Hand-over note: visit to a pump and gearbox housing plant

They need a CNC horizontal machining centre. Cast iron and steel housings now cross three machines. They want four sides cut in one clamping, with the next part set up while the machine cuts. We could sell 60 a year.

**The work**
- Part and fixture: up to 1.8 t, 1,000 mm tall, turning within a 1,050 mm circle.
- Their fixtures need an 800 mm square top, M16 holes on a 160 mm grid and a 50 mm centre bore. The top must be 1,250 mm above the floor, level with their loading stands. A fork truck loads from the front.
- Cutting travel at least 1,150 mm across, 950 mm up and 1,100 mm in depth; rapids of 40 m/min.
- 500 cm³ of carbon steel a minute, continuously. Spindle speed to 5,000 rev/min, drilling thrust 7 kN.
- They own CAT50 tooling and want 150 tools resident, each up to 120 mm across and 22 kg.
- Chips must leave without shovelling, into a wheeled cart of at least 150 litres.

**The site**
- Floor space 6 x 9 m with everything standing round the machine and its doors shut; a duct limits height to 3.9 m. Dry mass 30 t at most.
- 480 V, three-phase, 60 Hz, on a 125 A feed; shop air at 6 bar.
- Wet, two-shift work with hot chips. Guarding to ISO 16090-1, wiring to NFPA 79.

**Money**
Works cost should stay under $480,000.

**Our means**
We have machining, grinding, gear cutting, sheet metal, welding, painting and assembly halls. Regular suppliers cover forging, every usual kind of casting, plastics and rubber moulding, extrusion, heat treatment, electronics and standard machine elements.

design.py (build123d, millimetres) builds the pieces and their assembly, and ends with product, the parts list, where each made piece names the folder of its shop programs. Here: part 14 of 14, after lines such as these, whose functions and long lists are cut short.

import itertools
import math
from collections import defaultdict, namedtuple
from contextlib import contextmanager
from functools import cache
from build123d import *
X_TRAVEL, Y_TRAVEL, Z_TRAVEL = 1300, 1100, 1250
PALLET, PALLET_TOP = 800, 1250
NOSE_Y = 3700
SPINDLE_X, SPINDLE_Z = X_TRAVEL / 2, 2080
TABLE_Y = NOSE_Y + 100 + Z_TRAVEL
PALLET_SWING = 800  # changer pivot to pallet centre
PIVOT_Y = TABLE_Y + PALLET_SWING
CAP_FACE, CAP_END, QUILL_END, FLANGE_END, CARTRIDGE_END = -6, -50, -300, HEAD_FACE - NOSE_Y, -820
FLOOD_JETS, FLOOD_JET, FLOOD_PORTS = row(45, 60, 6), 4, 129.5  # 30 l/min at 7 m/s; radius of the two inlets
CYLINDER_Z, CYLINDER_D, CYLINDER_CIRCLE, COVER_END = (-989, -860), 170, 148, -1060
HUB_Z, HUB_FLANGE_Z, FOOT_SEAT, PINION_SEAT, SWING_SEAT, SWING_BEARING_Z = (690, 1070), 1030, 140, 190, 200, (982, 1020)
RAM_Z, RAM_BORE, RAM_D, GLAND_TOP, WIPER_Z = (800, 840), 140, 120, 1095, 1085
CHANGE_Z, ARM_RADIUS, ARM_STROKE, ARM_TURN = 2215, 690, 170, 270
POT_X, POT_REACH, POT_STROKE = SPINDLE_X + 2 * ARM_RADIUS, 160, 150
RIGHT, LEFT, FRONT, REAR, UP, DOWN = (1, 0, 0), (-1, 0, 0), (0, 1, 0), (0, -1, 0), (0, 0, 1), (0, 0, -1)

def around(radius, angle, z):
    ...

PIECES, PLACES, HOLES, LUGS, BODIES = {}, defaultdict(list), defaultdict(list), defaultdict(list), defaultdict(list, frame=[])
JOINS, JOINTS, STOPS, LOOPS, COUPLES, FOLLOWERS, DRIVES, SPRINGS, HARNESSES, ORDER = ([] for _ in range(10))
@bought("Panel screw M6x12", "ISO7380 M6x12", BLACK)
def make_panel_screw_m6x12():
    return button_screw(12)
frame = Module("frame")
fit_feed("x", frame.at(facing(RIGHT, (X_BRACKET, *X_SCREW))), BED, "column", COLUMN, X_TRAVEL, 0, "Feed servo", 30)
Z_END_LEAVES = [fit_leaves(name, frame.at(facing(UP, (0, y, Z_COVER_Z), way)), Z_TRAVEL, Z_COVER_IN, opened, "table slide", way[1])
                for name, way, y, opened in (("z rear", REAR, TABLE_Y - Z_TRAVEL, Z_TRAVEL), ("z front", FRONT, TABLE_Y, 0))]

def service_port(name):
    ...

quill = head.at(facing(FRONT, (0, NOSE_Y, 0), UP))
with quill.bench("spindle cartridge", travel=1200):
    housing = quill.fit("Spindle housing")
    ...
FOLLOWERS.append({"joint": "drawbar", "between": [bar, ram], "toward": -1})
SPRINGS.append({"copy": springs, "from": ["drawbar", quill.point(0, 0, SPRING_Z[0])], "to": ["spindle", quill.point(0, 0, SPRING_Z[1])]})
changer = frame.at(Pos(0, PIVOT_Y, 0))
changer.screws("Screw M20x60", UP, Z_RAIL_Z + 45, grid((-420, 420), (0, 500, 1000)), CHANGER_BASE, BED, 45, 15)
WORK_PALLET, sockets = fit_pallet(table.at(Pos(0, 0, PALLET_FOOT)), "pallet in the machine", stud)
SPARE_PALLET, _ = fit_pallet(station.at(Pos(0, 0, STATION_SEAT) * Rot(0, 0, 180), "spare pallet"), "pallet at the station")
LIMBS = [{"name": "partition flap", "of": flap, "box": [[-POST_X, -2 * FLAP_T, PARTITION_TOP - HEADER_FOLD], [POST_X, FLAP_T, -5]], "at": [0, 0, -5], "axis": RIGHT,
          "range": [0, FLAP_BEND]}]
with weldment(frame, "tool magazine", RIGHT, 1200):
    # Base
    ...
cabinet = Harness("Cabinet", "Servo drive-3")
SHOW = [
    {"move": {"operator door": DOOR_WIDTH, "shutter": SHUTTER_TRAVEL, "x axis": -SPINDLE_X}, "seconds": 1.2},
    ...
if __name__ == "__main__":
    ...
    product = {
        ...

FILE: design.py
        "pieces": PIECES,
        "bodies": BODIES,
        "joins": JOINS,
        "joints": JOINTS,
        "stops": STOPS,
        "loops": LOOPS,
        "couples": COUPLES,
        "followers": FOLLOWERS,
        "springs": SPRINGS,
        "limbs": LIMBS,
        "drives": DRIVES,
        "tools": [{"on": WORK_PALLET, "at": [0, TABLE_Y, PALLET_TOP + 400], "payload_kg": 2000},
                  {"on": SPARE_PALLET, "at": [0, PIVOT_Y + PALLET_SWING, PALLET_TOP + 400], "payload_kg": 2000},
                  {"on": SPINDLE, "at": [SPINDLE_X, NOSE_Y + 150, SPINDLE_Z], "payload_kg": 25},
                  {"on": POT, "at": [POT_X, NOSE_Y + 150, CHANGE_Z], "payload_kg": 25}],
        # Supplies
        #   480 V 3 ph 60 Hz, 100 A: from the building by 4 x 50 mm2 to the main breaker; by the line contactor to the supply module; by 10 mm2 to the starters
        #   DC link 650 V, 70 A, 25 mm2: supply module to the spindle drive and three two-axis servo drives
        #   24 V DC, 20 A: control supply to the terminal row, and by its fuse terminals to control unit, brakes, valve board, sensors, fans and lamps
        # Loads, each with its drive or input and its cable
        #   spindle motor: spindle drive, two cables 4 x 10 mm2 and encoder lead, through the X and Y chains
        #   X and Y servos: servo drive 1, 4 x 4 mm2; Z and B servos: servo drive 2, 4 x 4 and 4 x 1.5 mm2; an encoder lead each, brake pairs in the motor cables
        #   carrier travel and lift servos: servo drive 3, 4 x 1.5 mm2 with brake pair and encoder lead, through the travel and lift chains
        #   hydraulic unit, two coolant pumps, drum filter, conveyor, oil cooler: a motor starter each, 4 x 1.5 mm2; pressure unit: 4 x 6 mm2
        #   twelve hydraulic valves for unclamp, pallet clamp, table brake, lift, swing and arm stroke: valve board, 14 x 1 mm2
        #   arm turn: proportional valve with axis controller on the cylinder; 24 V, enable, two position bits and the in-position signal: terminal row, 8 x 0.34 mm2
        #   air valves with their cylinders' sensors for shutter, reach and swivel; air unit, lubrication pump: terminal row, 8 x 0.34 mm2
        #   clamp and rack switches, tool setter, level gauge, two lamps: terminal row, 3 x 0.34 mm2; two cabinet fans: 3 x 0.75 mm2
        #   emergency stops on pendant, console and loading station, three guard switches: safety relay, two channels; it drops the line contactor
        # Earth: from the earth block by 16 mm2 to the terminal row, from there by 10 mm2 each to the bed and the guard's frame, and by a core to each motor
        "harnesses": [harness.entry() for harness in HARNESSES],
        "order": ORDER,
        "show": SHOW,
        "spec": {
            "grams": 26_400_000,
            "size": [None, None, 3465],
            "volts": 480,
            "watts": 71_000,  # connected load: drives 55, oil cooler 5, pressure unit 4, hydraulic unit 3.7, pumps 2.2, conveyor, filter and control 1.1 kW
            "mates": [[SPINDLE, "CAT50 spindle"], ["Motor bracket-1", "servo 180 input"], ["Table housing-1", "servo 130 input"]],
            "work": [{"drive": "x screw", "by": "motor", "out": "x axis", "travel": X_TRAVEL, "newtons": 8000, "rated": 30_000},
                     {"drive": "y screw", "by": "motor", "out": "y axis", "travel": Y_TRAVEL, "newtons": 8000, "rated": 55_000},
                     {"drive": "z screw", "by": "motor", "out": "z axis", "travel": Z_TRAVEL, "newtons": 8000, "rated": 30_000}],
            "loads": [{"on": WORK_PALLET, "newtons": 19_600, "way": DOWN}, {"on": SPINDLE, "newtons": 8000, "way": REAR},
                      {"in": "Unclamp cylinder-1", "bar": 70}, {"in": "Swing hub-1", "bar": 70}, {"in": "Faceplate-1", "bar": 70}],
            "flows": [{"of": "coolant", "bar": 70, "in": quill.point(0, 0, COVER_END - 45), "out": quill.point(0, 0, 155), "bore": 3},
                      {"of": "coolant", "bar": 3, "in": service_port("flood"), "out": quill.point(*around(94.2, FLOOD_JETS[0], CAP_FACE - 4)), "bore": 4},
                      {"of": "oil", "bar": 3, "in": service_port("jacket in"), "out": service_port("jacket out"), "bore": 4},
                      {"of": "oil", "bar": 70, "in": changer.point(-12, 0, HUB_Z[0] - 90), "out": changer.point(0, 0, RAM_Z[0] - 8), "bore": 8}],
        },
    }
